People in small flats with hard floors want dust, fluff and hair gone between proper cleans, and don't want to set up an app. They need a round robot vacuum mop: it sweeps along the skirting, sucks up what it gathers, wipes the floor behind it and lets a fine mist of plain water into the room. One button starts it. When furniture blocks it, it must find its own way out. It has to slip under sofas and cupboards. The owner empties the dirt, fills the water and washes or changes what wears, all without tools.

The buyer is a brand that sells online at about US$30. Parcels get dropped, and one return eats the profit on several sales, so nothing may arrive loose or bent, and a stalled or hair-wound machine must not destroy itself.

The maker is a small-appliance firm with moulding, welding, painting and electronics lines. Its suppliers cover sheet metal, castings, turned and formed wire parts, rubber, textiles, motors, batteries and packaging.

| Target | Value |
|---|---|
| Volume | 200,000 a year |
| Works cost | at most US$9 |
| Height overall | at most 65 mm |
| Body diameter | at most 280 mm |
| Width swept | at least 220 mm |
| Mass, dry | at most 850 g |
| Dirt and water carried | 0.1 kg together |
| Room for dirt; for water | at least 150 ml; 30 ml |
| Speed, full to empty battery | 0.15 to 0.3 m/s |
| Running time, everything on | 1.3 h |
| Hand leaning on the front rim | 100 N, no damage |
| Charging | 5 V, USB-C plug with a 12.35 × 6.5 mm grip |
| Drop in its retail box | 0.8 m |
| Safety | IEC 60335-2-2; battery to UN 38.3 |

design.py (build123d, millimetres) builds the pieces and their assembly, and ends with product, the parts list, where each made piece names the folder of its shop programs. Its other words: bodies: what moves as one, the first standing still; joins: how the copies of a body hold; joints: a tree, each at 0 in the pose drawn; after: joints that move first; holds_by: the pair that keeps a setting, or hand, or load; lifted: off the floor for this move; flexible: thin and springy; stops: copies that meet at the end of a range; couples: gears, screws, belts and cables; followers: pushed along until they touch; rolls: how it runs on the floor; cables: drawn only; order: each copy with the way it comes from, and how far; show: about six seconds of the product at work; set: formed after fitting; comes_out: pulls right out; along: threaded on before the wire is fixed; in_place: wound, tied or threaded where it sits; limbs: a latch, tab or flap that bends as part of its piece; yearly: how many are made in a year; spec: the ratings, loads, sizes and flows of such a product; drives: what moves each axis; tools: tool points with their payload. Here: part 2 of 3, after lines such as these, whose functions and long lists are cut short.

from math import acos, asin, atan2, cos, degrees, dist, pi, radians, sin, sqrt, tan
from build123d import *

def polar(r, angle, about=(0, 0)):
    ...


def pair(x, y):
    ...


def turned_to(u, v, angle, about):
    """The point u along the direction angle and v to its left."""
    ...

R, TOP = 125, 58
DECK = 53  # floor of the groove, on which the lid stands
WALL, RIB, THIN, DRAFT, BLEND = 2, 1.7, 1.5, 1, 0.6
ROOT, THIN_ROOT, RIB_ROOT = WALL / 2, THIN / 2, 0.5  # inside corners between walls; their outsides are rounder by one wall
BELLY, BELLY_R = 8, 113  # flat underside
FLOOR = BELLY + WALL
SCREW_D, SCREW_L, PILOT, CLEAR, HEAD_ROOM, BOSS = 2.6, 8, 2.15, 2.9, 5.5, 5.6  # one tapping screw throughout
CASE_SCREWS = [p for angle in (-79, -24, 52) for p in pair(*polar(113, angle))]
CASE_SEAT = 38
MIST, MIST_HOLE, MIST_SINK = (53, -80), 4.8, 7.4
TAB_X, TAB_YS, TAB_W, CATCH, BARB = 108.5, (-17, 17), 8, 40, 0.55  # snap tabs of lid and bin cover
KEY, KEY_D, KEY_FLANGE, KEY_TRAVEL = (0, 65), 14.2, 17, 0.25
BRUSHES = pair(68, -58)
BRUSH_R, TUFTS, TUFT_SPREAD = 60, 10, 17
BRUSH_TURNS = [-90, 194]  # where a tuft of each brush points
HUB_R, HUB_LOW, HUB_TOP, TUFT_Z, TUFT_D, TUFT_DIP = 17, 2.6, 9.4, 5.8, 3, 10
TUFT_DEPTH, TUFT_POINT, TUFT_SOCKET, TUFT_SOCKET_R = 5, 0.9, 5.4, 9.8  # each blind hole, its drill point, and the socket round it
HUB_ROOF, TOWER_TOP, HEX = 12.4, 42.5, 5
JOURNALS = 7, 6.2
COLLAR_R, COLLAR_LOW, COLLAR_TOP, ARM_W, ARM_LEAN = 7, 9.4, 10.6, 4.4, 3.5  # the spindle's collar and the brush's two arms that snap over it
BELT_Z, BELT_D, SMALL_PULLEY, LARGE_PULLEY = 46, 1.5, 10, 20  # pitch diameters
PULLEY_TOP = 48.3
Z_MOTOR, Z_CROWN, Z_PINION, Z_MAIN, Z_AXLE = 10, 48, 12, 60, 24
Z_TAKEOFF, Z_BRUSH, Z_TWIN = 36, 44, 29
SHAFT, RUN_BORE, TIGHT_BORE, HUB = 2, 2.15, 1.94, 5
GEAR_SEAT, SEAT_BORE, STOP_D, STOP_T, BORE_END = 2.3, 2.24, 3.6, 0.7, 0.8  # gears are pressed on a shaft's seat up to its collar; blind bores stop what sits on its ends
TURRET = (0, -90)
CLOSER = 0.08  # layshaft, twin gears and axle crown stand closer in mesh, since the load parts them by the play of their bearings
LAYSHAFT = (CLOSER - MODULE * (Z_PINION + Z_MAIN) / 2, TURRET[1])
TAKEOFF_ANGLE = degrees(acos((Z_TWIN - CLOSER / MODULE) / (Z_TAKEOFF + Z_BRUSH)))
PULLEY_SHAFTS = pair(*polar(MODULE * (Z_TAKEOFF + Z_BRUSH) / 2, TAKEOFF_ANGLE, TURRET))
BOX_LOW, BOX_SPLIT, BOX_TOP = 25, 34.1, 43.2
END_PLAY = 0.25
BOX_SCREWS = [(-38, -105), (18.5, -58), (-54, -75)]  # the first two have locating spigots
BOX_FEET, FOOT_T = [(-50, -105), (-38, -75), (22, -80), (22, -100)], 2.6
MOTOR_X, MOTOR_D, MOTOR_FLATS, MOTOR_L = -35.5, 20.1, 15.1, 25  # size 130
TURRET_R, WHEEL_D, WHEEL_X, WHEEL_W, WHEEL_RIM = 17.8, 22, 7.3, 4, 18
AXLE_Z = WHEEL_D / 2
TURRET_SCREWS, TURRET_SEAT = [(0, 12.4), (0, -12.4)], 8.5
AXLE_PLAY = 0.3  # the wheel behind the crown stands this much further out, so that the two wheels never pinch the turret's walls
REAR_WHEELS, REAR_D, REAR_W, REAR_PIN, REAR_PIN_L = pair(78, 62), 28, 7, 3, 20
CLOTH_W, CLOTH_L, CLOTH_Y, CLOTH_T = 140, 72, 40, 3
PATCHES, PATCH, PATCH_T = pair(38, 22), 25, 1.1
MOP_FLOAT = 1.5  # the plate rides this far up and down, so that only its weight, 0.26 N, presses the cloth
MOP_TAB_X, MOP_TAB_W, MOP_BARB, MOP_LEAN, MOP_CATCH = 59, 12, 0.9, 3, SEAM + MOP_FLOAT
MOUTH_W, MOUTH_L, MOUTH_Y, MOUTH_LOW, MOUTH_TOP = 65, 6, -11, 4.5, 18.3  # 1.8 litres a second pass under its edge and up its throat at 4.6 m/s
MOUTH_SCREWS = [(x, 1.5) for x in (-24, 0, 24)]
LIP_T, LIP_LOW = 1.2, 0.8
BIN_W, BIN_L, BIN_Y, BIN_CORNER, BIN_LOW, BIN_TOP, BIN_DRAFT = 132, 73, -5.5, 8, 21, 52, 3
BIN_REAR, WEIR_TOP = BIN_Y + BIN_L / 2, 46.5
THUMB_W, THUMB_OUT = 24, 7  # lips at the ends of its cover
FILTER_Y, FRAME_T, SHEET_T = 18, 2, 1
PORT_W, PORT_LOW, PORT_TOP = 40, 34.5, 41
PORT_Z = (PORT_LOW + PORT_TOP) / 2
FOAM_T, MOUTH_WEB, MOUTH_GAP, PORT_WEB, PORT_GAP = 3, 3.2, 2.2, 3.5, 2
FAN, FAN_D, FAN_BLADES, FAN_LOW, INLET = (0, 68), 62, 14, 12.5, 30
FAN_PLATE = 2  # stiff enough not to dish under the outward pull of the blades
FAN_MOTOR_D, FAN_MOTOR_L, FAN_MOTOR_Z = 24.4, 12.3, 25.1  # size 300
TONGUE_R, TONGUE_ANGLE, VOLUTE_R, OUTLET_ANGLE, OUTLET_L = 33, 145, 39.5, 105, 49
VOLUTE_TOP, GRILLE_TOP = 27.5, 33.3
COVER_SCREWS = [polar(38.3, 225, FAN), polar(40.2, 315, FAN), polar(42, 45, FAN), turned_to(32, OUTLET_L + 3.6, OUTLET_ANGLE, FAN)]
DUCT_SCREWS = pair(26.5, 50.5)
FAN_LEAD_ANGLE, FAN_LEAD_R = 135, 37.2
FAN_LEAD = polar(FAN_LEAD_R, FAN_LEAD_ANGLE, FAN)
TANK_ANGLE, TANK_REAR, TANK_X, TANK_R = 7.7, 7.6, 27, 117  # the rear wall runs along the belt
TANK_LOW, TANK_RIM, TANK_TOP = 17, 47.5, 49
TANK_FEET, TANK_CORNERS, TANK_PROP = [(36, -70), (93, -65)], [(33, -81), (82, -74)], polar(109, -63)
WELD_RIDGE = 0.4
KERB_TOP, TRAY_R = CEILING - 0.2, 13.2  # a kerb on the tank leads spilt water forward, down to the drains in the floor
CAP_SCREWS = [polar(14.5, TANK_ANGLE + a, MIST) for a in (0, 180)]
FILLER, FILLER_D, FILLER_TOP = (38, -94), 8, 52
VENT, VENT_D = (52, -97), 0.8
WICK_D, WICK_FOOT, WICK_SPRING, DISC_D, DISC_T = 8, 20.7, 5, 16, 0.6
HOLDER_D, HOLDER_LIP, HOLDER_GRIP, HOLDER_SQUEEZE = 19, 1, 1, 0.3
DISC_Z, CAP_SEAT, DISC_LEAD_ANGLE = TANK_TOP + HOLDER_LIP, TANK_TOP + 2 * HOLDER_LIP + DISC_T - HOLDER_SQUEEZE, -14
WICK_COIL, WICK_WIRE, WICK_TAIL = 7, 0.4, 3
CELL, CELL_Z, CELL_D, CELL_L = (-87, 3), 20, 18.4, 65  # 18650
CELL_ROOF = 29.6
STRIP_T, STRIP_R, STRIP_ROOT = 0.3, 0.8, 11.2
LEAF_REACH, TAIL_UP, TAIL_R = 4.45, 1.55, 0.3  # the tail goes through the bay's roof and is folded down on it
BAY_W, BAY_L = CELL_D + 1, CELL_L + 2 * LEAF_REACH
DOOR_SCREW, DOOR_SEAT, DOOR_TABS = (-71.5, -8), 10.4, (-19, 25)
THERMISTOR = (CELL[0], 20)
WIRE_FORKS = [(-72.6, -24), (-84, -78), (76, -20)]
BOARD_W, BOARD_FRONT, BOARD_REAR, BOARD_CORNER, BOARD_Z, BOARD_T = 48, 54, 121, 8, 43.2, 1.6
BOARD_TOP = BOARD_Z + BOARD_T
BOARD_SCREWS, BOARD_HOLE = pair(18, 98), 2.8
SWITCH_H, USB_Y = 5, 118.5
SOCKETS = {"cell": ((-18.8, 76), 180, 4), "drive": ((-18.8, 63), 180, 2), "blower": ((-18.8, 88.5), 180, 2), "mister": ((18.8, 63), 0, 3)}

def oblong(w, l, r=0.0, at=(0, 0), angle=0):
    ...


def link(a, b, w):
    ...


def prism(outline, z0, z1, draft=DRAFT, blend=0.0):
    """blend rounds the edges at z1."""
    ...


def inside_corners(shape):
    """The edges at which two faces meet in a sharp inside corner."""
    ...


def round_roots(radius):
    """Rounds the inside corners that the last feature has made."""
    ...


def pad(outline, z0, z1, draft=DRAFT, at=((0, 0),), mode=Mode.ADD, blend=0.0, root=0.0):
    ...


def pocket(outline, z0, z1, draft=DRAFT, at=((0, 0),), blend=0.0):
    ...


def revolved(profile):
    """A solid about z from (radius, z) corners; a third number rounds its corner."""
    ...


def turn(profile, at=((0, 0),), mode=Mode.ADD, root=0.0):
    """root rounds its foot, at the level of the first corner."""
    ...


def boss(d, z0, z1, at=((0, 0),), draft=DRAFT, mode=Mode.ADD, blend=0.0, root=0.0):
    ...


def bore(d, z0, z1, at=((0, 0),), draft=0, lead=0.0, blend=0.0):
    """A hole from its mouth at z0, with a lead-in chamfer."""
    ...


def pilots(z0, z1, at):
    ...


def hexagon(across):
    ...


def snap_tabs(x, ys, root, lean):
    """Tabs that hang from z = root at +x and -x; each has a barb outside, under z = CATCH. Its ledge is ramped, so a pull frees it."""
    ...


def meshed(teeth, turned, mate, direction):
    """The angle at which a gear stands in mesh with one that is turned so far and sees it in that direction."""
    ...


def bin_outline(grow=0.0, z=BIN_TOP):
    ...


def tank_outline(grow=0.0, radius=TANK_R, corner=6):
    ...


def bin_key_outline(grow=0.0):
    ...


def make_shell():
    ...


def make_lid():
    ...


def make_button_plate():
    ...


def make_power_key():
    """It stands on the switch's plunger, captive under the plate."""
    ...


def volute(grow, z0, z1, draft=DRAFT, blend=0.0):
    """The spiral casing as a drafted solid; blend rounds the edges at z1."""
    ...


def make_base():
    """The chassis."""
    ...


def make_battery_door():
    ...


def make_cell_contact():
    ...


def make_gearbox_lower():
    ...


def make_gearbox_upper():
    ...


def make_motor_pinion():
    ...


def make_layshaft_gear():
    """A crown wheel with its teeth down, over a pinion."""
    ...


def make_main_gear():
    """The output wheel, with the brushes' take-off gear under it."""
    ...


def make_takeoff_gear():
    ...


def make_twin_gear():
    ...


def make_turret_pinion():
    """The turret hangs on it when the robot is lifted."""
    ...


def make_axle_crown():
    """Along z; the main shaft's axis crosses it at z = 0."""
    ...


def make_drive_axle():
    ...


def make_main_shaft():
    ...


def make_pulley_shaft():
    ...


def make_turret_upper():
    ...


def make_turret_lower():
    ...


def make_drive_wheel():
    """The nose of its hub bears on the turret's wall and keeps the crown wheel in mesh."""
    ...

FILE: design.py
def make_tyre():
    """Stretched by 5% onto the wheel's rim."""
    inside = 0.95 * WHEEL_RIM / 2
    with BuildPart() as tyre:
        turn([(inside, 0.9), (WHEEL_D / 2, 0.9), (WHEEL_D / 2, WHEEL_W), (inside, WHEEL_W)])
        fillet([e for e in tyre.edges().filter_by(GeomType.CIRCLE) if e.radius > WHEEL_RIM / 2], 0.7)
    return tyre.part


# ---- Brush drive and brushes

def belt_groove(d, out=1.1):
    """A vee of 60 degrees whose flanks touch the cord."""
    floor = d / 2 - BELT_D / 2 - 0.15
    half = lambda r: (r - d / 2 + BELT_D) * tan(radians(30))
    return [(d / 2 + out, BELT_Z - half(d / 2 + out)), (floor, BELT_Z - half(floor)), (floor, BELT_Z + half(floor)), (d / 2 + out, BELT_Z + half(d / 2 + out))]


def make_small_pulley():
    r, low = SMALL_PULLEY / 2 + 1.1, BOX_TOP + 0.45
    with BuildPart() as pulley:
        turn([(0, low), (r, low), *belt_groove(SMALL_PULLEY), (r, PULLEY_TOP), (0, PULLEY_TOP)])
        bore(TIGHT_BORE, low, PULLEY_TOP - BORE_END, lead=0.3)
    return pulley.part


def make_large_pulley():
    r, low, seat = LARGE_PULLEY / 2 + 1.1, 2 * BELT_Z - PULLEY_TOP, TOWER_TOP + END_PLAY
    with BuildPart() as pulley:
        turn([(r - 3.3, low), (r, low), *belt_groove(LARGE_PULLEY), (r, PULLEY_TOP), (r - 3.4, PULLEY_TOP)])
        boss(8.6, PULLEY_TOP, seat)
        for angle in (0, 90):
            pad(oblong(LARGE_PULLEY - 3.4, 1.8, angle=angle), PULLEY_TOP, low + 1)  # spokes
        pocket(hexagon(HEX + 0.15), seat, PULLEY_TOP - 1.3, 0.55)
        bore(CLEAR, PULLEY_TOP, seat)
    return pulley.part


def make_spindle():
    low, high = (d / 2 for d in JOURNALS)
    foot, flange, seat, top = HUB_LOW + THIN, HUB_ROOF - END_PLAY, TOWER_TOP + 0.05, PULLEY_TOP - 1.3
    with BuildPart() as spindle:
        turn([(0, COLLAR_LOW), (COLLAR_R - 0.3, COLLAR_LOW), (COLLAR_R, COLLAR_LOW + 0.3), (COLLAR_R, COLLAR_TOP), (5.2, COLLAR_TOP), (5.1, flange), (low, flange),
              (low - 0.03, flange + 3), (high + 0.01, seat - 3), (high - 0.02, seat), (0, seat)])
        pad(hexagon(HEX), COLLAR_LOW, foot, 0.55)
        pad(hexagon(HEX), seat, top, 0.55)
        chamfer([e for end in (0, -1) for e in spindle.faces().sort_by(Axis.Z)[end].edges()], 0.3)
        bore(3, foot, 36, draft=0.55)
        pilots(top, 38, [(0, 0)])
    return spindle.part


def tuft_place(k):
    """The mouth of the k-th tuft's hole; x runs out along the tuft."""
    return Rot(0, 0, 360 * k / TUFTS) * Pos(HUB_R, 0, TUFT_Z) * Rot(0, TUFT_DIP, 0)


def hub_windows():
    """Under the hub's two barbs, for the cores that form them; their sides lean like those of the arms."""
    return [prism(oblong(2.7, ARM_W, 0, (s * (COLLAR_R - 0.35), 0)), HUB_LOW, HUB_ROOF - 0.9, ARM_LEAN) for s in (1, -1)]


def hub_blank():
    floor, top, face, tip = HUB_LOW + THIN, HUB_TOP, COLLAR_R + 0.1, HUB_ROOF - 0.5
    with BuildPart() as arm:  # its barb is ramped both ways, so that a hand pushes the brush on and pulls it off
        with BuildSketch(Plane.XZ):
            Polygon((face + 0.12, HUB_LOW), (face + 1.3, HUB_LOW), (face + 1, tip), (face + 0.1, tip), (face - 0.55, tip - 0.65), (face - 0.55, COLLAR_TOP + 0.4),
                    (face + 0.03, COLLAR_TOP + 0.08), align=None)
        extrude(amount=ARM_W, both=True)
        pad(oblong(4 * HUB_R, ARM_W), HUB_LOW, tip, ARM_LEAN, mode=Mode.INTERSECT)
    half = lambda r: r * tan(pi / TUFTS) - TUFT_SOCKET / 2 / cos(pi / TUFTS)
    with BuildSketch() as coring:  # a wedge between two tufts' sockets
        Polygon(*[(r, s * half(r)) for r, s in ((TUFT_SOCKET_R + 1.4, -1), (HUB_R - 1.7, -1), (HUB_R - 1.7, 1), (TUFT_SOCKET_R + 1.4, 1))], align=None)
    with BuildPart() as blank:
        turn([(0, HUB_LOW), (HUB_R - 1, HUB_LOW), (HUB_R, HUB_LOW + 1), (HUB_R + 0.1, top), (TUFT_SOCKET_R + 0.1, top), (TUFT_SOCKET_R, floor), (4.6, floor, BLEND),
              (4.5, COLLAR_LOW - 0.2), (0, COLLAR_LOW - 0.2)])
        pocket(coring.sketch, top, floor, at=[Rot(0, 0, 360 * (k + 0.5) / TUFTS) for k in range(TUFTS)])
        pocket(hexagon(HEX + 0.15), COLLAR_LOW, floor, 0.55)
        add(hub_windows(), mode=Mode.SUBTRACT)
        with PolarLocations(0, 2):
            add(arm.part)
    return blank.part


def make_brush_hub():
    hole = Rot(0, 90, 0) * revolved([(0, -TUFT_DEPTH - TUFT_POINT), (TUFT_D / 2, -TUFT_DEPTH), (TUFT_D / 2, 1), (0, 1)])
    with BuildPart() as hub:
        add(hub_blank())
        with Locations(*[tuft_place(k) for k in range(TUFTS)]):
            add(hole, mode=Mode.SUBTRACT)
    return hub.part


def make_tuft():
    """A root, and the filaments that fan out from it."""
    strands = []
    dip = radians(TUFT_DIP)
    for row, count in ((-1, 8), (0, 9), (1, 8)):
        for k in range(count):
            across = (k - (count - 1) / 2) / 4 + 0.03 * row
            length = BRUSH_R - HUB_R - 0.5 - (7 * k + 3 * row) % 4 * 0.6
            lift = (0.36 + 1.2 * (row + 1) - TUFT_Z + length * sin(dip)) / cos(dip)
            sections = [(0.4, 1.2 * across, 0.8 * row, 0.24, 0.5), (length, TUFT_SPREAD / 2 * across * (0.8 + 0.2 * across ** 2), lift, 0.75 - 0.3 * across ** 2, 0.7)]
            strands.append(Solid.make_loft([Wire.make_rect(w, h, Plane((x, y, z), (0, 1, 0), (1, 0, 0))) for x, y, z, w, h in sections], ruled=True))
    with BuildPart() as tuft:
        with BuildSketch(Plane.YZ.offset(0.3 - TUFT_DEPTH)):
            Circle(TUFT_D / 2 + 0.05)
        extrude(amount=TUFT_DEPTH + 0.5)
        add(strands)
    return tuft.part


def make_belt():
    span, r1, r2 = dist(PULLEY_SHAFTS[0], BRUSHES[0]), SMALL_PULLEY / 2, LARGE_PULLEY / 2
    slope = asin((r1 - r2) / span)
    a, b = (r1 * sin(slope), r1 * cos(slope)), (span + r2 * sin(slope), r2 * cos(slope))
    with BuildPart() as belt:
        with BuildLine() as middle:
            Line(a, b)
            ThreePointArc(b, (span + r2, 0), (b[0], -b[1]))
            Line((b[0], -b[1]), (a[0], -a[1]))
            ThreePointArc((a[0], -a[1]), (-r1, 0), a)
        with BuildSketch(Plane(origin=(*a, 0), z_dir=(cos(slope), -sin(slope), 0))):
            Circle(BELT_D / 2)
        sweep(path=middle.wire())
    return belt.part


# ---- Rear wheels and cloth

def make_rear_wheel():
    r, half = REAR_D / 2, REAR_W / 2
    side = [(0, half + 0.6), (3.1, half + 0.6), (3.2, 0.8, BLEND), (r - 1.9, 0.8, BLEND), (r - 1.8, half), (r - 0.7, half), (r - 0.1, half - 0.8)]
    with BuildPart() as wheel:
        turn([*side, (r, 0), *[(x, -z, *blend) for x, z, *blend in side[::-1]]])
        bore(REAR_PIN + 0.2, half + 0.6, -half - 0.6, lead=0.3)
    return wheel.part


def mop_windows():
    """Under the plate's two barbs, for the cores that form them; their sides lean like those of the tabs."""
    return [prism(oblong(3.2, MOP_TAB_W, 0, (s * (MOP_TAB_X + 0.5), CLOTH_Y)), CLOTH_T, MOP_CATCH + 0.3, MOP_LEAN) for s in (1, -1)]


def make_mop_plate():
    """It lies on the whole cloth. Two tabs guide it in the base, and hang on their barbs when the robot is lifted or the cloth is peeled off."""
    deck, top, tip, face = CLOTH_T + THIN, BELLY - MOP_FLOAT, MOP_CATCH + 3, MOP_TAB_X
    with BuildPart() as tab:
        with BuildSketch(Plane.XZ):
            Polygon((face - 1.8, CLOTH_T), (face - 0.2, CLOTH_T), (face, MOP_CATCH), (face + MOP_BARB, MOP_CATCH), (face + MOP_BARB, MOP_CATCH + 0.6), (face - 0.3, tip), (face - 1.3, tip),
                    align=None)
        extrude(amount=MOP_TAB_W, both=True)
        pad(oblong(3 * R, MOP_TAB_W), CLOTH_T, tip, MOP_LEAN, mode=Mode.INTERSECT)
    with BuildPart() as plate:
        pad(oblong(CLOTH_W - 2, CLOTH_L - 2, 5, (0, CLOTH_Y)), CLOTH_T, top)
        pocket(oblong(CLOTH_W - 2 - 2 * THIN, CLOTH_L - 2 - 2 * THIN, 5 - THIN, (0, CLOTH_Y)), top, deck, blend=BLEND)
        pad(oblong(PATCH + 1 + 2 * THIN, PATCH + 1 + 2 * THIN, 2 + THIN), deck, top, at=PATCHES)
        pocket(oblong(PATCH + 1, PATCH + 1, 2), CLOTH_T, CLOTH_T + 2 * PATCH_T, at=PATCHES)
        add(mop_windows(), mode=Mode.SUBTRACT)
        with Locations(*[Location((0, CLOTH_Y), angle) for angle in (0, 180)]):
            add(tab.part)
    return plate.part


def make_mop_cloth():
    with BuildPart() as cloth:
        pad(oblong(CLOTH_W, CLOTH_L, 6), 0, CLOTH_T, 0)
    return cloth.part


# ---- Air path

def mouth_outline(grow=0.0):
    return oblong(MOUTH_W + 2 * grow, MOUTH_L + 2 * grow, 1 + grow, (0, MOUTH_Y))


def make_suction_mouth():
    """Its nozzle reaches down through the base; the lip is the nozzle's rear wall."""
    under = MOUTH_TOP - THIN
    with BuildPart() as mouth:
        pad(oblong(MOUTH_W + 12, 30, 3, (0, MOUTH_Y + 5)), FLOOR, MOUTH_TOP, blend=BLEND + THIN)
        pocket(oblong(MOUTH_W + 12 - 2 * THIN, 30 - 2 * THIN, THIN, (0, MOUTH_Y + 5)), FLOOR, under, blend=BLEND)
        pad(mouth_outline(MOUTH_WEB + 0.3), MOUTH_TOP, BIN_LOW - MOUTH_GAP)  # land for the gasket
        pad(mouth_outline(THIN), under, MOUTH_LOW, 0.55, root=THIN_ROOT)
        pocket(mouth_outline(), MOUTH_LOW, BIN_LOW - MOUTH_GAP, 0.55)
        pocket(oblong(MOUTH_W + 0.6, 3, 0, (0, MOUTH_Y + MOUTH_L / 2 + 0.8)), MOUTH_LOW, FLOOR + LIP_T - 0.15)  # clamps the lip
        bore(CLEAR, MOUTH_TOP, under, MOUTH_SCREWS)
    return mouth.part


def make_suction_lip():
    front = MOUTH_Y + MOUTH_L / 2
    with BuildPart() as lip:
        pad(oblong(MOUTH_W, 14.5, 0.3, (0, front + 7.25)), FLOOR, FLOOR + LIP_T, 0)
        pad(oblong(MOUTH_W, LIP_T, 0.3, (0, front + LIP_T / 2)), FLOOR, LIP_LOW)
        bore(BOSS + 0.2, FLOOR, FLOOR + LIP_T, MOUTH_SCREWS, lead=RIB_ROOT - 0.1)
    return lip.part


def frame_gasket(w, l, web):
    with BuildPart() as gasket:
        with BuildSketch():
            RectangleRounded(w + 2 * web, l + 2 * web, 1 + web)
            RectangleRounded(w, l, 1, mode=Mode.SUBTRACT)
        extrude(amount=FOAM_T)
    return gasket.part


def make_mouth_gasket():
    return frame_gasket(MOUTH_W, MOUTH_L, MOUTH_WEB)


def make_port_gasket():
    return frame_gasket(PORT_W, PORT_TOP - PORT_LOW, PORT_WEB)


def port_plane(gap):
    """Parallel to the bin's rear wall and gap behind it, at the port's middle; its z points into the bin."""
    return Plane((0, BIN_REAR - (BIN_TOP - PORT_Z) * tan(radians(BIN_DRAFT)), PORT_Z), (1, 0, 0), (0, -cos(radians(BIN_DRAFT)), sin(radians(BIN_DRAFT)))).offset(-gap)


def bin_windows():
    """The air port in the rear wall, and a window at each end for the cover's barbs."""
    port = Plane((0, BIN_REAR + 2, PORT_Z), (1, 0, 0), (0, -1, 0)) * prism(oblong(PORT_W + 0.2, PORT_TOP - PORT_LOW + 0.2, 1), 0, 5)
    latch = prism(oblong(TAB_W + 0.4, 3), 0, 5)
    return [port, *[Plane((s * (BIN_W / 2 + 2), BIN_Y, CATCH - 1.25), (0, 1, 0), (-s, 0, 0)) * latch for s in (1, -1)]]


def make_bin():
    floor, ribs = BIN_LOW + THIN, (FILTER_Y - SHEET_T - 1.1, FILTER_Y + FRAME_T + 1.1)
    with BuildPart() as guides:
        for y in ribs:
            pad(oblong(BIN_W, 1.9, 0, (0, y)), floor, BIN_TOP - 0.5, 0.55)
        pocket(oblong(BIN_W - 10, 20, 0, (0, FILTER_Y)), BIN_TOP, floor + 2.5, BIN_DRAFT - 1)
        pad(bin_outline(-0.7), BIN_TOP, floor, BIN_DRAFT, mode=Mode.INTERSECT)
    with BuildPart() as dust_bin:
        pad(bin_outline(), BIN_TOP, BIN_LOW, BIN_DRAFT, blend=THIN_ROOT + THIN)
        pad(bin_key_outline(), BIN_TOP, BIN_LOW, 0.55)
        round_roots(RIB_ROOT)
        pocket(bin_outline(-THIN), BIN_TOP, floor, BIN_DRAFT, blend=THIN_ROOT)
        add(guides.part)
        roots = inside_corners(dust_bin.part).filter_by_position(Axis.Y, ribs[0] - 1, ribs[1] + 1)
        fillet([e for e in roots if abs((e % 0.5).Y) < 0.5], RIB_ROOT)
        pad(mouth_outline(1.4), floor, WEIR_TOP, 0.55, root=THIN_ROOT)  # a weir keeps the dirt in
        pocket(mouth_outline(), BIN_LOW, WEIR_TOP, 0.55)
        add(bin_windows(), mode=Mode.SUBTRACT)
    return dust_bin.part


def make_bin_cover():
    top, grips = BIN_TOP + THIN, pair(46, BIN_Y - 4)  # the finger pockets stand beside the weir
    with BuildPart() as skirt:
        pad(bin_outline(-THIN - 0.15), BIN_TOP, BIN_TOP - 2.5, BIN_DRAFT + 1)
        pocket(bin_outline(-THIN - 1.4), BIN_TOP - 2.5, BIN_TOP, blend=BLEND)
        pocket(oblong(2 * BIN_W, 8.8, 0, (0, FILTER_Y + 0.5)), BIN_TOP - 2.5, BIN_TOP)
        pocket(oblong(2 * BIN_W, TAB_W + 3, 0, (0, BIN_Y)), BIN_TOP - 2.5, BIN_TOP)
    with BuildPart() as cover:
        pad(bin_outline(), BIN_TOP, top)
        add(skirt.part)
        pad(oblong(18 + 2 * THIN, 26 + 2 * THIN, 5 + THIN), BIN_TOP, BIN_TOP - 10, 3, grips, blend=2 + THIN, root=THIN_ROOT)
        pocket(oblong(18, 26, 5), top, top - 10, 3, grips, blend=2)
        pad(oblong(1.3, 30, 0.5), top, TOP - WALL, at=pair(60, BIN_Y), root=RIB_ROOT)  # the lid bears on these ribs
        pad(oblong(THUMB_OUT + 2.5, THUMB_W, 2), top, top + THIN, at=pair(BIN_W / 2 + (THUMB_OUT - 2.5) / 2, BIN_Y))
        snap_tabs(BIN_W / 2 - THIN - 0.05, [BIN_Y], BIN_TOP, BIN_DRAFT)  # a thumb under a lip frees one with 10 N; the full bin hangs on both with under 3
    return cover.part


def filter_corners(inset):
    """Follows the bin's section; y is the height over its floor."""
    high, half = BIN_TOP - BIN_LOW - THIN, BIN_W / 2 - THIN - 0.15 - inset
    low = half - high * tan(radians(BIN_DRAFT))
    return [(-low, inset), (low, inset), (half, high - inset), (-half, high - inset)]


def filter_outline(inset):
    with BuildSketch() as outline:
        Polygon(*filter_corners(inset), align=None)
        fillet(outline.vertices(), 0.6)
    return outline.sketch


def make_filter_frame():
    with BuildPart() as frame:
        pad(filter_outline(0), FRAME_T, 0, 0, blend=RIB_ROOT)  # clears the roots of the bin's guides
        pocket(oblong(17.6, 10.4, 1), 0, FRAME_T, at=[(19.6 * (k - 2.5), y) for k in range(6) for y in (8.6, 21)])
    return frame.part


def make_filter_sheet():
    with BuildPart() as sheet:
        pad(filter_outline(0.2), 0, SHEET_T, 0)
    return sheet.part


def make_impeller():
    """Backward-curved blades on a plate, with a dome over the motor; it turns anticlockwise."""
    r, plate, dome = FAN_D / 2, FAN_LOW + FAN_PLATE, FAN_MOTOR_Z + 1.6
    with BuildSketch() as blade:
        with BuildLine():
            ThreePointArc(polar(19, 0), polar(25, -17), polar(r - 0.9, -29))
            ThreePointArc(polar(19, 6), polar(25, -12.4), polar(r - 0.9, -25.2))
            Line(polar(19, 0), polar(19, 6))
            Line(polar(r - 0.9, -29), polar(r - 0.9, -25.2))
        make_face()
    with BuildPart() as impeller:
        pad(blade.sketch, plate, VOLUTE_TOP - 1, 0.9, [Rot(0, 0, 360 * k / FAN_BLADES) for k in range(FAN_BLADES)])
        turn([(0, dome), (12.6, dome), (14.5, dome - 2), (14.7, FAN_LOW), (r, FAN_LOW), (r, plate), (15.9, plate), (15.7, dome - 1.5), (13.1, dome + 1.2), (2.7, dome + 1.2),
              (2.4, dome + 4.2), (0, dome + 4.2)])
        bore(TIGHT_BORE, dome, dome + 4.2, lead=0.3)
    return impeller.part

def make_blower_cover():
    top, eye, foot = VOLUTE_TOP + THIN, INLET / 2, 28
    with BuildPart() as grille:
        pad(oblong(2 * eye, 1.3, 0, (eye, 5)), GRILLE_TOP - THIN, GRILLE_TOP, at=[Rot(0, 0, 45 * k) for k in range(8)])
        boss(INLET + 1, GRILLE_TOP - THIN, GRILLE_TOP, mode=Mode.INTERSECT)
    with BuildPart() as cover:
        add(volute(1.6, VOLUTE_TOP, top))
        boss(BOSS + 1.4, VOLUTE_TOP, top, COVER_SCREWS)
        turn([(0, top), (foot + 0.4, top), (eye + 3.4, GRILLE_TOP), (0, GRILLE_TOP)], [FAN])
        turn([(0, VOLUTE_TOP), (foot, VOLUTE_TOP), (eye + 3, GRILLE_TOP - THIN), (eye, GRILLE_TOP - THIN), (eye, GRILLE_TOP), (0, GRILLE_TOP)], [FAN], Mode.SUBTRACT)
        with Locations(FAN):
            add(grille.part)
        boss(BOSS + 0.2, top, PORT_TOP, DUCT_SCREWS)
        pilots(PORT_TOP, top + 1, DUCT_SCREWS)
        boss(BOSS + 0.2, top, BOARD_Z, BOARD_SCREWS)
        pilots(BOARD_Z, top + 1, BOARD_SCREWS)
        bore(CLEAR, top, VOLUTE_TOP, COVER_SCREWS)
        bore(3.2, top, VOLUTE_TOP, [FAN_LEAD])
        pocket(link(FAN_LEAD, polar(12, OUTLET_ANGLE, FAN_LEAD), 1.6), top, VOLUTE_TOP)  # the motor's leads slip in with their plug on
    return cover.part


def duct_room():
    """The passage from the bin's port to the blower's eye; it tapers for its side core."""
    with BuildPart() as room:
        add(Plane((0, BIN_REAR - 4, PORT_Z), (1, 0, 0), (0, 1, 0)) * prism(oblong(PORT_W + 0.1, PORT_TOP - PORT_LOW + 0.1, THIN), 0, FAN[1] + INLET / 2 + 5 - BIN_REAR, 0.55, BLEND))
    return room.part


def make_air_duct():
    top, rear, face = PORT_TOP + 1.2, FAN[1] + INLET / 2 + 2.6, port_plane(PORT_GAP)
    front, low, high, lean = face.origin.Y + 0.8, PORT_Z - 7.6, PORT_Z + 7.6, 7.6 * tan(radians(BIN_DRAFT))
    knee, crest = (front + 1.1, top), (front + 1.05, high)
    with BuildPart() as flange:
        with BuildSketch(Plane.YZ):
            Polygon((face.origin.Y - lean, low), (front + 0.9, low), knee, crest, (face.origin.Y + lean, high), align=None)
        extrude(amount=PORT_W, both=True)
        with BuildSketch(Plane.XZ):
            side = [(PORT_W / 2 + 4.3, PORT_Z - 8), (PORT_W / 2 + 4.5, top), (PORT_W / 2 + 4.4, PORT_Z + 8)]
            Polygon(*side, *[(-x, z) for x, z in side[::-1]], align=None)
        extrude(amount=R, both=True, mode=Mode.INTERSECT)
    with BuildPart() as duct:
        add(flange.part.split(Plane.XY.offset(top), Keep.BOTTOM))
        pad(oblong(PORT_W + 2.6, rear - front, 0.5, (0, (front + rear) / 2)), top, GRILLE_TOP)
        round_roots(THIN_ROOT)
        add(flange.part)
        with BuildSketch(Plane.YZ) as cove:  # between the flange and the roof
            Polygon((front, top - 0.5), (front + 2, top - 0.5), (front + 2, top), knee, crest, (front, high), align=None)
            fillet(cove.vertices().sort_by_distance(knee)[0], THIN_ROOT)
        extrude(amount=PORT_W / 2 + 1.2, both=True)
        for x, y in DUCT_SCREWS:
            pad(link((x, y), (x * 0.8, y), 7), top, PORT_TOP)
        boss(4, top, BOARD_Z, [KEY])  # props the board under the switch
        add(duct_room(), mode=Mode.SUBTRACT)
        bore(INLET, GRILLE_TOP, PORT_LOW + 1, [FAN])
        bore(CLEAR, top, PORT_TOP, DUCT_SCREWS)
    return duct.part


# ---- Mister

def make_tank():
    """The ridge on its rim is the energy director of the ultrasonic weld. The top is drawn standing on it; it sinks 0.3 as the ridge melts."""
    floor, land, flank = TANK_LOW + THIN, TANK_RIM - WELD_RIDGE, 35
    with BuildPart() as ridge:
        pad(tank_outline(-0.55), land, TANK_RIM, flank)
        pocket(tank_outline(-1.05), TANK_RIM, land, flank)
    with BuildPart() as tank:
        pad(tank_outline(), TANK_LOW, land, 0.55)
        for at, corner in zip(TANK_FEET, TANK_CORNERS):
            pad(link(at, corner, 7), TANK_LOW, floor)
        pocket(tank_outline(-1.6), land, floor, 0.55, blend=BLEND)
        add(ridge.part)
        bore(CLEAR, floor, TANK_LOW, TANK_FEET)
    return tank.part


def make_tank_top():
    tube = WICK_D + 0.8
    with BuildPart() as top:
        pad(tank_outline(-0.3), TANK_RIM, KERB_TOP)
        boss(2 * TRAY_R, TANK_RIM, KERB_TOP, [MIST])
        pocket(tank_outline(-1.6, radius=R + 10), KERB_TOP, TANK_TOP)  # a tray that is open to the front
        bore(2 * TRAY_R - 2.6, KERB_TOP, TANK_TOP, [MIST], DRAFT)
        turn([(TANK_R - 4, KERB_TOP), (TANK_R - 3.9, TANK_TOP), (R, TANK_TOP), (R, KERB_TOP)], mode=Mode.SUBTRACT)
        pad(tank_outline(-1.75), TANK_RIM, TANK_RIM - THIN, 2)  # locates it for the ultrasonic weld
        pocket(tank_outline(-2.9), TANK_RIM - THIN, TANK_RIM)
        boss(tube + 2.4, TANK_RIM, WICK_FOOT - 1.2, [MIST], 0.55)
        bore(tube, TANK_TOP, WICK_FOOT, [MIST], 0.55)
        bore(4, WICK_FOOT, WICK_FOOT - 1.2, [MIST])
        pocket(oblong(3, 1.2, 0, polar(5, TANK_ANGLE - 90, MIST), TANK_ANGLE - 90), TANK_TOP, TANK_RIM)  # lets the air out of the wick's tube
        bore(VENT_D, TANK_TOP, TANK_RIM, [VENT], DRAFT)  # lets air in as the water goes; too fine to drip
        boss(BOSS, TANK_RIM, TANK_TOP - 8.6, CAP_SCREWS)
        pilots(TANK_TOP, TANK_TOP - 7.3, CAP_SCREWS)
        boss(FILLER_D + 3, TANK_TOP, FILLER_TOP, [FILLER])
        bore(FILLER_D, FILLER_TOP, TANK_RIM, [FILLER], 0.5, 0.4)
    return top.part


def lead_notch():
    """Lets the disc's leads out through the roof of the mist cap, above any spilt water."""
    return prism(oblong(8, 3, 0, polar(9, DISC_LEAD_ANGLE, MIST), DISC_LEAD_ANGLE), TOP - WALL, CAP_SEAT, 3)


def make_mist_cap():
    """It presses the holder only outside the disc, and stands clear of the piezo ring and its solder joints."""
    r, free, top = HOLDER_D / 2 + 0.2, DISC_D / 2 + 0.2, TOP - WALL - 0.3
    with BuildPart() as cap:
        pad(link(*CAP_SCREWS, 7), TANK_TOP, TANK_TOP + THIN)
        turn([(0, TANK_TOP), (r + 1.5, TANK_TOP), (r + 1.4, CAP_SEAT + 1.3), (free + 0.6, CAP_SEAT + 2.3), (5.2, CAP_SEAT + 2.6), (3.2, top), (0, top)], [MIST])
        turn([(0, TANK_TOP), (r, TANK_TOP), (r, CAP_SEAT), (free, CAP_SEAT), (free - 0.2, CAP_SEAT + 1), (4.4, CAP_SEAT + 1.3), (1.9, top), (0, top)], [MIST], Mode.SUBTRACT)
        add(lead_notch(), mode=Mode.SUBTRACT)
        bore(CLEAR, TANK_TOP + THIN, TANK_TOP, CAP_SCREWS)
    return cap.part


def make_disc_holder():
    """A soft ring whose groove holds the disc by both faces of its rim, free to flex."""
    lip, groove, high = DISC_D / 2 - HOLDER_GRIP, DISC_D / 2 - 0.05, 2 * HOLDER_LIP + DISC_T
    with BuildPart() as holder:
        turn([(lip, 0), (HOLDER_D / 2, 0), (HOLDER_D / 2, high), (lip, high), (lip, high - HOLDER_LIP), (groove, high - HOLDER_LIP), (groove, HOLDER_LIP), (lip, HOLDER_LIP)])
    return holder.part


def make_stopper():
    """A hollow plug that seals on one bead. Its flap rises over the deck, and peels it out."""
    r, flange, flap = FILLER_D / 2, FILLER_D / 2 + 1.8, 12
    with BuildPart() as stopper:
        turn([(0, 0), (r - 1.2, 0), (r - 1.1, -4), (r - 0.5, -4), (r + 0.15, -3), (r + 0.15, -2.4), (r - 0.05, -2), (r, 0), (flange, 0), (flange, 1.5), (0, 1.5)])
        with BuildSketch(Plane.XZ):
            Polygon((-flange - flap, 2.5), (-flange, 1.5), (2, 1.5), (1, 2.7), (-flange, 2.7), (-flange - flap, 3.7), align=None)
        extrude(amount=4, both=True)
    return stopper.part


def make_wick_spring():
    with BuildPart() as spring:
        boss(WICK_COIL, 0, WICK_SPRING, draft=0)
        bore(WICK_COIL - 2 * WICK_WIRE, 0, WICK_SPRING)
    return spring.part


# ---- Board and bought parts

def make_board():
    with BuildPart() as board:
        with BuildSketch():
            with Locations((0, (BOARD_FRONT + BOARD_REAR) / 2)):
                Rectangle(BOARD_W, BOARD_REAR - BOARD_FRONT)
            fillet(vertices().group_by(Axis.Y)[-1], BOARD_CORNER)
            with Locations(*BOARD_SCREWS):
                Circle(BOARD_HOLE / 2, mode=Mode.SUBTRACT)
        extrude(amount=BOARD_T)
    return board.part


def motor_can(d, flats, length, cap, tabs, boss_d, boss_h):
    with BuildPart() as motor:
        for shrink, z0, z1 in [(0, 0, cap - length), (1, cap - length, -length)] if cap else [(0, 0, -length)]:
            with BuildSketch(Plane.XY.offset(z0)):
                Circle((d - shrink) / 2)
                Rectangle(d + 1, flats - shrink, mode=Mode.INTERSECT)
            extrude(amount=z1 - z0)
        fillet(motor.faces().sort_by(Axis.Z)[-1].edges(), 0.9)
        boss(boss_d, 0, boss_h, draft=0)
        boss(boss_d, -length, -length - tabs / 2, draft=0)
        bore(SHAFT + 0.04, boss_h, -2.6)
        pad(oblong(0.4, 2), -length, -length - tabs, 0, pair(d * 0.33, 0))  # terminals
    return motor.part


def motor_shaft(length):
    with BuildPart() as shaft:
        boss(SHAFT, -2.5, length, draft=0)
        chamfer(shaft.edges().group_by(Axis.Z)[-1], 0.2)
    return shaft.part


def make_drive_motor():
    return motor_can(MOTOR_D, MOTOR_FLATS, MOTOR_L, 5, 3, 6.1, 1.6)


def make_drive_motor_shaft():
    return motor_shaft(9)


def make_blower_motor():
    return motor_can(FAN_MOTOR_D, FAN_MOTOR_D + 2, FAN_MOTOR_L, 0, 2.5, 6, 1.2)


def make_blower_motor_shaft():
    return motor_shaft(5.8)


def make_screw():
    r = SCREW_D / 2
    with BuildPart() as screw:
        turn([(0, -SCREW_L), (0.25, -SCREW_L), (r, 2.1 - SCREW_L), (r, 0), (2.45, 0), (2.45, 1.25), (1.65, 2.15), (0, 2.15)])
        for angle in (0, 90):
            pocket(oblong(2.6, 0.6, angle=angle), 2.15, 1, 0)  # cross recess
    return screw.part


def dowel(d, length):
    with BuildPart() as pin:
        boss(d, 0, length, draft=0)
        chamfer(pin.edges().filter_by(GeomType.CIRCLE), d / 10)
    return pin.part


def make_layshaft():
    return dowel(SHAFT, 16)


def make_wheel_pin():
    return dowel(REAR_PIN, REAR_PIN_L)


def make_cell():
    r = CELL_D / 2
    with BuildPart() as cell:
        turn([(0, 0), (r - 0.4, 0), (r, 0.5), (r, CELL_L - 1.7), (r - 0.4, CELL_L - 1.2), (3.3, CELL_L - 1.2), (3.3, CELL_L), (0, CELL_L)])
    return cell.part


def make_thermistor():
    with BuildPart() as bead:
        boss(2.9, 0, 3.4, draft=0)
        fillet(bead.edges().filter_by(GeomType.CIRCLE), 0.6)
    return bead.part


def make_mist_disc():
    """A pierced steel diaphragm under a piezo ring."""
    with BuildPart() as disc:
        turn([(0, 0), (DISC_D / 2, 0), (DISC_D / 2, DISC_T), (3.9, DISC_T), (3.9, 0.15), (0, 0.15)])
    return disc.part


def make_wick():
    with BuildPart() as wick:
        boss(WICK_D, 0, DISC_Z - WICK_FOOT - WICK_SPRING, draft=0)
        boss(WICK_TAIL, 0, TANK_LOW + THIN + 2 - WICK_FOOT - WICK_SPRING, draft=0)  # through the spring, to 2 above the tank's floor
    return wick.part


def make_patch():
    with BuildPart() as patch:
        pad(oblong(PATCH, PATCH, 2), 0, PATCH_T, 0)
    return patch.part


def make_switch():
    with BuildPart() as switch:
        pad(oblong(6, 6), 0, 3.5, 0)
        bore(3.7, 3.5, 2.7 - KEY_TRAVEL)
        pad(oblong(9, 0.7), 0, 0.3, 0, [(0, -2.25), (0, 2.25)])  # terminals
    return switch.part


def make_switch_plunger():
    with BuildPart() as plunger:
        boss(3.5, 2.7, SWITCH_H, draft=0)
        chamfer(plunger.faces().sort_by(Axis.Z)[-1].edges(), 0.15)
    return plunger.part


def make_usb_socket():
    """USB-C receptacle; its mouth faces +y."""
    with BuildPart() as socket:
        with BuildSketch(Plane.XZ):
            with Locations((0, 1.6)):
                RectangleRounded(8.94, 3.2, 1.3)
        extrude(amount=3.4, both=True)
        with BuildSketch(Plane.XZ.offset(-3.4)):
            with Locations((0, 1.6)):
                RectangleRounded(8.34, 2.56, 1.1)
                Rectangle(6.7, 0.7, mode=Mode.SUBTRACT)
        extrude(amount=6.2, mode=Mode.SUBTRACT)
    return socket.part


def ph_plug(poles, play=0.0):
    """JST PH plug with its key rib; the wires leave toward +x."""
    with BuildPart() as plug:
        pad(oblong(6.85, 2 * poles + 1.8 + 2 * play, 0, (3.2, 0)), 0.8 - play, 4.4 + play, 0)
        pad(oblong(6.85, 1.2 + 2 * play, 0, (3.2, 0)), 4.4, 5.3 + 5 * play, 0)
    return plug.part


def ph_socket(poles):
    """JST PH side-entry socket."""
    with BuildPart() as socket:
        pad(oblong(6, 2 * poles + 3.9, 0, (1.4, 0)), 0, 5.5, 0)
        add(ph_plug(poles, 0.05), mode=Mode.SUBTRACT)
        pad(oblong(2.6, 0.5), 0, 0.3, 0, [(-2.8, 2 * k + 1 - poles) for k in range(poles)])
    return socket.part


def make_lead_socket():
    return ph_socket(2)


def make_lead_plug():
    return ph_plug(2)


def make_mister_socket():
    return ph_socket(3)


def make_mister_plug():
    return ph_plug(3)


def make_cell_socket():
    return ph_socket(4)


def make_cell_plug():
    return ph_plug(4)


# ---- Places

def along_x(x, y, z, way=1, up=(0, 0, 1)):
    """A piece's z along x, its x along up."""
    return Plane((x, y, z), up, (way, 0, 0)).location


def standing(at, z=0.0, angle=0.0):
    return Pos(*at, z) * Rot(0, 0, angle)


TAKEOFF_TURN = meshed(Z_TAKEOFF, 0, Z_BRUSH, TAKEOFF_ANGLE)
MOTOR_PLACE = along_x(MOTOR_X, TURRET[1], BOX_SPLIT, up=(0, 1, 0))
FAN_MOTOR_PLACE = standing(FAN, FAN_MOTOR_Z, 45)
FILTER_PLACE = Plane((0, FILTER_Y, BIN_LOW + THIN), (1, 0, 0), (0, -1, 0))
TURRET_SCREW_PLACES = [(TURRET[0] + x, TURRET[1] + y) for x, y in TURRET_SCREWS]
# Screws by what they hold: places, the level of the head's seat, and whether they go in from below
SCREWS = {"turret": (TURRET_SCREW_PLACES, TURRET_SEAT, True), "gearbox": (BOX_SCREWS, BOX_SPLIT + THIN, False), "feet": (BOX_FEET, BOX_LOW + FOOT_T, False),
          "pulleys": (BRUSHES, PULLEY_TOP, False), "mouth": (MOUTH_SCREWS, MOUTH_TOP, False), "cover": (COVER_SCREWS, VOLUTE_TOP + THIN, False),
          "duct": (DUCT_SCREWS, PORT_TOP + 1.2, False), "board": (BOARD_SCREWS, BOARD_TOP, False), "cap": (CAP_SCREWS, TANK_TOP + THIN, False),
          "tank": (TANK_FEET, TANK_LOW + THIN, False), "case": (CASE_SCREWS, CASE_SEAT - THIN, True), "door": ([DOOR_SCREW], DOOR_SEAT, True)}
SCREW_LIST = [(job, Pos(*at, z) * Rot(180 * below, 0, 0)) for job, (places, z, below) in SCREWS.items() for at in places]
SOCKET_PLACES = {name: standing(at, BOARD_TOP, angle) for name, (at, angle, poles) in SOCKETS.items()}
LEADS = ("drive", "blower")

if __name__ == "__main__":
    screw, tuft, hub, spindle, belt, patch = make_screw(), make_tuft(), make_brush_hub(), make_spindle(), make_belt(), make_patch()
    twin_gear, pulley_shaft, small_pulley, large_pulley = make_twin_gear(), make_pulley_shaft(), make_small_pulley(), make_large_pulley()
    drive_wheel, tyre, rear_wheel, wheel_pin, contact = make_drive_wheel(), make_tyre(), make_rear_wheel(), make_wheel_pin(), make_cell_contact()
    lead_socket, lead_plug = make_lead_socket(), make_lead_plug()
    brush_places = [standing(at, 0, angle) for at, angle in zip(BRUSHES, BRUSH_TURNS)]
    wheel_places = [along_x(x, TURRET[1], AXLE_Z, s) for x, s in ((WHEEL_X, 1), (-WHEEL_X - AXLE_PLAY, -1))]
    assembly = Compound(children=[
        Location() * make_base(),  # Base-1
        Location() * make_shell(),  # Shell-1
        Location() * make_lid(),  # Lid-1
        Location() * make_button_plate(),  # Button plate-1
        standing(KEY) * make_power_key(),  # Power key-1
        Location() * make_gearbox_lower(),  # Gearbox lower-1
        Location() * make_gearbox_upper(),  # Gearbox upper-1
        MOTOR_PLACE * make_drive_motor(),  # Drive motor-1
        MOTOR_PLACE * make_drive_motor_shaft(),  # Drive motor shaft-1
        MOTOR_PLACE * make_motor_pinion(),  # Motor pinion-1
        standing(LAYSHAFT, BOX_LOW + 1) * make_layshaft(),  # Layshaft-1
        standing(LAYSHAFT, 0, 180 / Z_PINION) * make_layshaft_gear(),  # Layshaft gear-1
        standing(TURRET) * make_main_shaft(),  # Main shaft-1
        standing(TURRET) * make_main_gear(),  # Main gear-1
        standing(TURRET, 0, 180 / Z_PINION) * make_turret_pinion(),  # Turret pinion-1
        *[standing(at) * pulley_shaft for at in PULLEY_SHAFTS],  # Pulley shaft
        standing(PULLEY_SHAFTS[0], 0, TAKEOFF_TURN) * make_takeoff_gear(),  # Takeoff gear-1
        standing(PULLEY_SHAFTS[0], 0, 180) * twin_gear,  # Twin gear-1
        standing(PULLEY_SHAFTS[1], 0, 180 / Z_TWIN) * twin_gear,  # Twin gear-2
        *[standing(at) * small_pulley for at in PULLEY_SHAFTS],  # Small pulley
        standing(TURRET) * make_turret_upper(),  # Turret upper-1
        standing(TURRET) * make_turret_lower(),  # Turret lower-1
        along_x(0, TURRET[1], AXLE_Z) * make_drive_axle(),  # Drive axle-1
        along_x(CLOSER, TURRET[1], AXLE_Z) * make_axle_crown(),  # Axle crown-1
        *[place * drive_wheel for place in wheel_places],  # Drive wheel
        *[place * tyre for place in wheel_places],  # Tyre
        *[standing(a, BELT_Z, degrees(atan2(b[1] - a[1], b[0] - a[0]))) * belt for a, b in zip(PULLEY_SHAFTS, BRUSHES)],  # Belt
        *[place * large_pulley for place in brush_places],  # Large pulley
        *[place * spindle for place in brush_places],  # Spindle
        *[place * hub for place in brush_places],  # Brush hub
        *[place * tuft_place(k) * tuft for place in brush_places for k in range(TUFTS)],  # Tuft
        *[along_x(x, y, REAR_D / 2) * rear_wheel for x, y in REAR_WHEELS],  # Rear wheel
        *[along_x(x - REAR_PIN_L / 2, y, REAR_D / 2) * wheel_pin for x, y in REAR_WHEELS],  # Wheel pin
        Location() * make_mop_plate(),  # Mop plate-1
        Pos(0, CLOTH_Y) * make_mop_cloth(),  # Mop cloth-1
        *[standing(at, CLOTH_T + PATCH_T) * patch for at in PATCHES],  # Hook patch
        *[standing(at, CLOTH_T) * patch for at in PATCHES],  # Loop patch
        Location() * make_suction_lip(),  # Suction lip-1
        Location() * make_suction_mouth(),  # Suction mouth-1
        Pos(0, MOUTH_Y, BIN_LOW - MOUTH_GAP) * make_mouth_gasket(),  # Mouth gasket-1
        Location() * make_bin(),  # Dust bin-1
        Location() * make_bin_cover(),  # Bin cover-1
        FILTER_PLACE.offset(-FRAME_T).location * make_filter_frame(),  # Filter frame-1
        FILTER_PLACE.location * make_filter_sheet(),  # Filter sheet-1
        port_plane(PORT_GAP).location * make_port_gasket(),  # Port gasket-1
        Location() * make_air_duct(),  # Air duct-1
        Location() * make_blower_cover(),  # Blower cover-1
        FAN_MOTOR_PLACE * make_blower_motor(),  # Blower motor-1
        FAN_MOTOR_PLACE * make_blower_motor_shaft(),  # Blower motor shaft-1
        standing(FAN) * make_impeller(),  # Impeller-1
        Location() * make_tank(),  # Water tank-1
        Location() * make_tank_top(),  # Tank top-1
        standing(MIST, WICK_FOOT) * make_wick_spring(),  # Wick spring-1
        standing(MIST, WICK_FOOT + WICK_SPRING) * make_wick(),  # Wick-1
        standing(MIST, TANK_TOP) * make_disc_holder(),  # Disc holder-1
        standing(MIST, DISC_Z) * make_mist_disc(),  # Mist disc-1
        Location() * make_mist_cap(),  # Mist cap-1
        standing(FILLER, FILLER_TOP) * make_stopper(),  # Stopper-1
        Plane((CELL[0], CELL[1] - CELL_L / 2, CELL_Z), (1, 0, 0), (0, 1, 0)).location * make_cell(),  # Cell-1
        *[Plane((CELL[0], CELL[1] + s * BAY_L / 2, STRIP_ROOT), (0, 0, -1), (0, -s, 0)).location * contact for s in (1, -1)],  # Cell contact
        standing(THERMISTOR, CELL_ROOF - 0.2) * make_thermistor(),  # Thermistor-1
        Location() * make_battery_door(),  # Battery door-1
        Pos(0, 0, BOARD_Z) * make_board(),  # Board-1
        standing(KEY, BOARD_TOP) * make_switch(),  # Switch-1
        standing(KEY, BOARD_TOP) * make_switch_plunger(),  # Switch plunger-1
        Pos(0, USB_Y, BOARD_TOP) * make_usb_socket(),  # USB socket-1
        SOCKET_PLACES["cell"] * make_cell_socket(),  # Cell socket-1
        SOCKET_PLACES["cell"] * make_cell_plug(),  # Cell plug-1
        SOCKET_PLACES["mister"] * make_mister_socket(),  # Mister socket-1
        SOCKET_PLACES["mister"] * make_mister_plug(),  # Mister plug-1
        *[SOCKET_PLACES[name] * lead_socket for name in LEADS],  # Lead socket
        *[SOCKET_PLACES[name] * lead_plug for name in LEADS],  # Lead plug
        *[place * screw for job, place in SCREW_LIST],  # Screw
    ])


def copies(name, count, first=1):
    return [f"{name}-{k}" for k in range(first, first + count)]


def screws(job):
    return [f"Screw-{k + 1}" for k, (name, place) in enumerate(SCREW_LIST) if name == job]


def put(names, way, travel):
    return {"put": [names] if isinstance(names, str) else names, "from": list(way), "travel": travel}


def moulded(name, material="ABS", finish="#2b2b2d plastic", **more):
    return {name: {"folder": name.lower().replace(" ", "_"), "material": material, "finish": finish, **more}}


def bought(name, what, material, finish, grams, **more):
    return {name: {"bought": what, "material": material, "finish": finish, "grams": grams, **more}}


def hinge(name, moves, at, axis=(0, 0, 1), on="frame"):
    return {"name": name, "type": "hinge", "on": on, "moves": moves, "at": list(at), "axis": list(axis)}


def wire(socket, pole, colour, points, d=1.2):
    """From a pole of a plug through the points."""
    at, angle, poles = SOCKETS[socket]
    start = [(*turned_to(u, 2 * pole + 1 - poles, angle, at), BOARD_TOP + 2.6) for u in (6.6, 11)]
    way = [Vector(p) for p in start + points]
    heading = lambda k: ((way[min(k + 1, len(way) - 1)] - way[k]).normalized() if k < len(way) - 1 else Vector()) + ((way[k] - way[k - 1]).normalized() if k else Vector())
    return {"d": d, "finish": colour + " plastic", "through": [["frame", list(p), list(heading(k).normalized())] for k, p in enumerate(way)]}


def drive_lead(k):
    z, y = 21.8 + 1.3 * k, TURRET[1] + (1 - 2 * k) * 0.33 * MOTOR_D
    (x1, y1), (x2, y2) = WIRE_FORKS[:2]
    return [(-48, 59 - 2 * k, 42), (-66, 42, 30 + 2 * k), (x1, 22, z + 1), (x1, y1 + 8, z), (x1, y1 - 5, z), (-75, -42, z), (x2 + 1, -55, z),
            *[(x2, y2 + v, z) for v in (8, 2, -2, -4)], (-79, -88 - 2 * k, 27 + k), (-70, y, BOX_SPLIT - 1), (MOTOR_X - MOTOR_L - 2.8, y, BOX_SPLIT)]


def blower_lead(k):
    side = 1 - 2 * k
    on = lambda r, z, v=0.6: (*turned_to(r, -side * v, FAN_LEAD_ANGLE, FAN), z)
    return [(-38, 91 - 2 * k, 45), on(48, 39), on(40, 35), *[on(FAN_LEAD_R, z) for z in (30, 25, 17)], on(36, 13), on(33.4, 11.1), *[on(r, 10.7) for r in (30, 28, 16, 10)],
            on(5.5, 10.9, 2.6), (*polar(0.33 * FAN_MOTOR_D - 0.2, FAN_LEAD_ANGLE - side * 88, FAN), 11.2)]


def mister_lead(k):
    z, (x, y) = 21.7 + 1.1 * k, WIRE_FORKS[2]
    on = lambda r, z: (*turned_to(r, k - 0.5, DISC_LEAD_ANGLE, MIST), z)
    return [(48, 57 + 2 * k, 42), (68, 40, 30 + 2 * k), (x, 16, z), (x, y + 6, z), (x, y - 5, z), (82, -40, 26 + 2 * k), (90 - k, -55, 38 + k), (93 - k, -68, 47), (91 - k, -76.5 + k / 2, 49.9),
            (84, -81 + k, 50), (76, -83.6 + k, 50), on(16, 50.3), on(11, CAP_SEAT + 0.7), on(7.5, CAP_SEAT + 0.9), on(5, DISC_Z + DISC_T + 0.4)]


UP, DOWN, LEFT, RIGHT = (0, 0, 1), (0, 0, -1), (1, 0, 0), (-1, 0, 0)
POM, PA6 = ("acetal (POM)", "white plastic"), ("PA6", "ivory plastic")
DRIVE_MOTOR, BLOWER_MOTOR = (f"small brushed DC motor {size}, 3.7 V, {rpm} rpm, knurled shaft, with 100 nF suppressor" for size, rpm in ((130, 13000), (300, 11000)))
SWITCH, PATCH_PAIR = "tactile switch 6 x 6 x 5, surface mount, 1.6 N", "self-adhesive hook and loop fastener 25 x 25"
TAIL_Z, TAIL_Y = CELL_ROOF + TAIL_UP + TAIL_R + STRIP_T, BAY_L / 2 + 3
WHEEL_RATIO = Z_MAIN / Z_PINION * Z_CROWN / Z_MOTOR * Z_AXLE / Z_PINION
MOTOR_SPEED = 6 * 10000  # degrees a second under load
TAB_GIVE = 2.5  # degrees that a lid tab bends to pass its sleeve
LID_TABS = [{"name": f"lid tab {k + 1}", "of": "Lid-1", "box": [[x - 3, y - TAB_W, CATCH - 4], [x + 3, y + TAB_W, DECK - 0.2]], "at": [x * (1 - 0.75 / TAB_X), y, DECK - 0.2],
             "axis": [0, x / TAB_X, 0], "range": [0, TAB_GIVE]} for k, (x, y) in enumerate(p for y in TAB_YS for p in pair(TAB_X, y))]
MOP_TABS = [{"name": f"mop tab {k + 1}", "of": "Mop plate-1", "box": [[x - 3, y - MOP_TAB_W, CLOTH_T + THIN + 0.2], [x + 3, y + MOP_TAB_W, MOP_CATCH + 4]],
             "at": [x * (1 - 1 / MOP_TAB_X), y, CLOTH_T + THIN + 0.2], "axis": [0, -x / MOP_TAB_X, 0], "range": [0, 3]} for k, (x, y) in enumerate(pair(MOP_TAB_X, CLOTH_Y))]

product = {
    "name": "Round robot vacuum mop",
    "yearly": 200000,
    "pieces": {
        **moulded("Base"), **moulded("Shell"), **moulded("Lid", finish="#333335 plastic"), **moulded("Button plate", finish="chrome"),
        **moulded("Power key", "PC", "#e6f0fb plastic"), **moulded("Battery door"),
        **moulded("Gearbox lower", POM[0]), **moulded("Gearbox upper", POM[0]), **moulded("Turret upper", PA6[0]), **moulded("Turret lower"),
        **moulded("Motor pinion", *POM), **moulded("Layshaft gear", *PA6), **moulded("Main gear", *POM), **moulded("Takeoff gear", *PA6), **moulded("Twin gear", *POM),
        **moulded("Turret pinion", *POM), **moulded("Axle crown", *PA6), **moulded("Drive wheel", *POM), **moulded("Tyre", "rubber NR", "black rubber"),
        **moulded("Small pulley", POM[0]), **moulded("Large pulley", POM[0]), **moulded("Spindle", POM[0]), **moulded("Brush hub", "PP"), **moulded("Rear wheel", "PP"),
        **moulded("Suction mouth"), **moulded("Suction lip", "TPE", "black rubber"), **moulded("Dust bin"), **moulded("Bin cover"), **moulded("Filter frame"),
        **moulded("Air duct"), **moulded("Blower cover"), **moulded("Impeller", "PP", "#d9dde3 plastic"),
        **moulded("Water tank", finish="white plastic"), **moulded("Tank top", finish="white plastic"), **moulded("Mist cap"), **moulded("Stopper", "silicone", "grey rubber"),
        **moulded("Disc holder", "silicone", "white rubber"), **moulded("Mop plate"),
        "Drive axle": {"folder": "drive_axle", "material": "stainless steel 420", "finish": "steel"},  # hardened
        "Main shaft": {"folder": "main_shaft", "material": "stainless steel 304", "finish": "steel"},
        "Pulley shaft": {"folder": "pulley_shaft", "material": "stainless steel 304", "finish": "steel"},
        "Cell contact": {"folder": "cell_contact", "material": "phosphor bronze", "finish": "nickel", "flexible": True, "set": True},
        "Wick spring": {"folder": "wick_spring", "material": "stainless steel 304", "finish": "steel"},
        # Soft open-cell polyether foam, 20 kg/m3, 2.5 kPa at 40%: the two gaskets push on the bin with about 1 N each
        "Mouth gasket": {"folder": "mouth_gasket", "material": "foam", "finish": "dark grey foam"},
        "Port gasket": {"folder": "port_gasket", "material": "foam", "finish": "dark grey foam"},
        "Filter sheet": {"folder": "filter_sheet", "material": "felt", "finish": "white felt"},
        "Mop cloth": {"folder": "mop_cloth", "material": "felt", "finish": "white felt"},  # microfibre
        "Board": {"folder": "board", "material": "FR4", "finish": "green"},
        "Screw": {"bought": f"TAPPING {SCREW_D}x{SCREW_L}"},
        "Layshaft": {"bought": "ISO2338 2x16"},
        "Wheel pin": {"bought": f"ISO2338 {REAR_PIN}x{REAR_PIN_L}"},
        **bought("Drive motor", DRIVE_MOTOR, "steel", "zinc steel", 16.6), **bought("Drive motor shaft", DRIVE_MOTOR, "steel", "steel", 0.27),
        **bought("Blower motor", BLOWER_MOTOR, "steel", "zinc steel", 21.6), **bought("Blower motor shaft", BLOWER_MOTOR, "steel", "steel", 0.24),
        **bought("Belt", "round drive belt 1.5 mm, endless, 162 long", "polyurethane", "black rubber", 0.35, flexible=True),
        # The tufting machine folds each tuft from loose filaments round its anchor
        **bought("Tuft", "nylon bristle tuft, 0.2 mm filaments, with wire anchor for a 3 mm hole", "nylon", "black plastic", 0.2),
        **bought("Cell", "lithium-ion cell 18650, 3.7 V 1.5 Ah", "steel", "#b58ad0 plastic", 35),

        **bought("Thermistor", "NTC thermistor 10k, B 3950, epoxy bead", "epoxy", "black plastic", 0.05),
        **bought("Mist disc", "piezo mesh atomiser disc 16 mm, 108 kHz, 0.7 W", "stainless steel", "steel", 0.6),
        **bought("Wick", "cotton humidifier wick 8 mm, its lowest 5 mm cut down to 3 mm", "cotton", "white felt", 0.3),
        **bought("Hook patch", PATCH_PAIR, "fabric", "black fabric", 0.25), **bought("Loop patch", PATCH_PAIR, "fabric", "white fabric", 0.2),
        **bought("Switch", SWITCH, "pa6", "black plastic", 0.25), **bought("Switch plunger", SWITCH, "pom", "grey plastic", 0.03),
        **bought("USB socket", "USB-C receptacle, 6 pins, 5 V 3 A", "stainless steel", "steel", 0.6),
        **bought("Cell socket", "JST S4B-PH-SM4-TB socket, 2 A", "pa6", "ivory plastic", 0.5), **bought("Cell plug", "JST PHR-4 plug, 2 A", "pa6", "white plastic", 0.2),
        **bought("Mister socket", "JST S3B-PH-SM4-TB socket, 2 A", "pa6", "ivory plastic", 0.4), **bought("Mister plug", "JST PHR-3 plug, 2 A", "pa6", "white plastic", 0.15),
        **bought("Lead socket", "JST S2B-PH-SM4-TB socket, 2 A", "pa6", "ivory plastic", 0.3), **bought("Lead plug", "JST PHR-2 plug, 2 A", "pa6", "white plastic", 0.1),
    },
    "bodies": {
        "frame": ["Base-1"],
        "turret": ["Turret upper-1", "Turret lower-1", *screws("turret")],
        "drive wheels": ["Drive axle-1", "Axle crown-1", *copies("Drive wheel", 2), *copies("Tyre", 2)],
        "main shaft": ["Main shaft-1", "Main gear-1", "Turret pinion-1"],
        "layshaft gear": ["Layshaft gear-1"],
        "drive rotor": ["Drive motor shaft-1", "Motor pinion-1"],
        "left pulley shaft": ["Pulley shaft-1", "Takeoff gear-1", "Twin gear-1", "Small pulley-1"],
        "right pulley shaft": ["Pulley shaft-2", "Twin gear-2", "Small pulley-2"],
        **{f"{side} brush": [f"Spindle-{k + 1}", f"Large pulley-{k + 1}", f"Brush hub-{k + 1}", screws("pulleys")[k], *copies("Tuft", TUFTS, 1 + k * TUFTS)]
           for k, side in enumerate(("left", "right"))},
        "left rear wheel": ["Rear wheel-1"], "right rear wheel": ["Rear wheel-2"],
        "impeller": ["Blower motor shaft-1", "Impeller-1"],
        "key": ["Power key-1"], "plunger": ["Switch plunger-1"],
        "mop": ["Mop plate-1", "Mop cloth-1", *copies("Hook patch", 2), *copies("Loop patch", 2)],
        "lid": ["Lid-1"],
        "bin": ["Dust bin-1", "Bin cover-1", "Filter frame-1", "Filter sheet-1"],
    },
    "joins": [
        # The shafts are knurled, the tufts' anchors bite into their holes, and the plugs click into their sockets; all are drawn plain
        *[[a, b, "press"] for a, b in [
            ("Motor pinion-1", "Drive motor shaft-1"), ("Main gear-1", "Main shaft-1"), ("Turret pinion-1", "Main shaft-1"), ("Takeoff gear-1", "Pulley shaft-1"),
            ("Axle crown-1", "Drive axle-1"), ("Impeller-1", "Blower motor shaft-1"),
            ("Stopper-1", "Tank top-1"), ("Cell plug-1", "Cell socket-1"), ("Mister plug-1", "Mister socket-1"),
            *[(f"{a}-{k}", f"{b}-{k}") for k in (1, 2) for a, b in (("Twin gear", "Pulley shaft"), ("Small pulley", "Pulley shaft"), ("Tyre", "Drive wheel"))],
            *[(wheel, "Drive axle-1") for wheel in copies("Drive wheel", 2)],
            *[(f"Tuft-{k + 1}", f"Brush hub-{k // TUFTS + 1}") for k in range(2 * TUFTS)], *zip(copies("Lead plug", 2), copies("Lead socket", 2))]],
        *[[part, "Board-1", "solder"] for part in ("Switch-1", "USB socket-1", "Cell socket-1", "Mister socket-1", *copies("Lead socket", 2))],
        *[[a, b, "glue"] for a, b in [("Mouth gasket-1", "Suction mouth-1"), ("Port gasket-1", "Air duct-1"), ("Filter sheet-1", "Filter frame-1"), ("Thermistor-1", "Base-1"),
                                      ("Button plate-1", "Shell-1"), ("Blower motor-1", "Base-1"),
                                      *[(f"{patch}-{k}", face) for k in (1, 2) for patch, face in (("Hook patch", "Mop plate-1"), ("Loop patch", "Mop cloth-1"))]]],
        ["Tank top-1", "Water tank-1", "weld"],  # ultrasonic
        *[[contact, "Base-1", "stake"] for contact in copies("Cell contact", 2)],
        ["Bin cover-1", "Dust bin-1", "snap"], *[[pin, "Base-1", "snap"] for pin in copies("Wheel pin", 2)],
        *[[f"Brush hub-{k}", f"Spindle-{k}", "snap"] for k in (1, 2)],
    ],
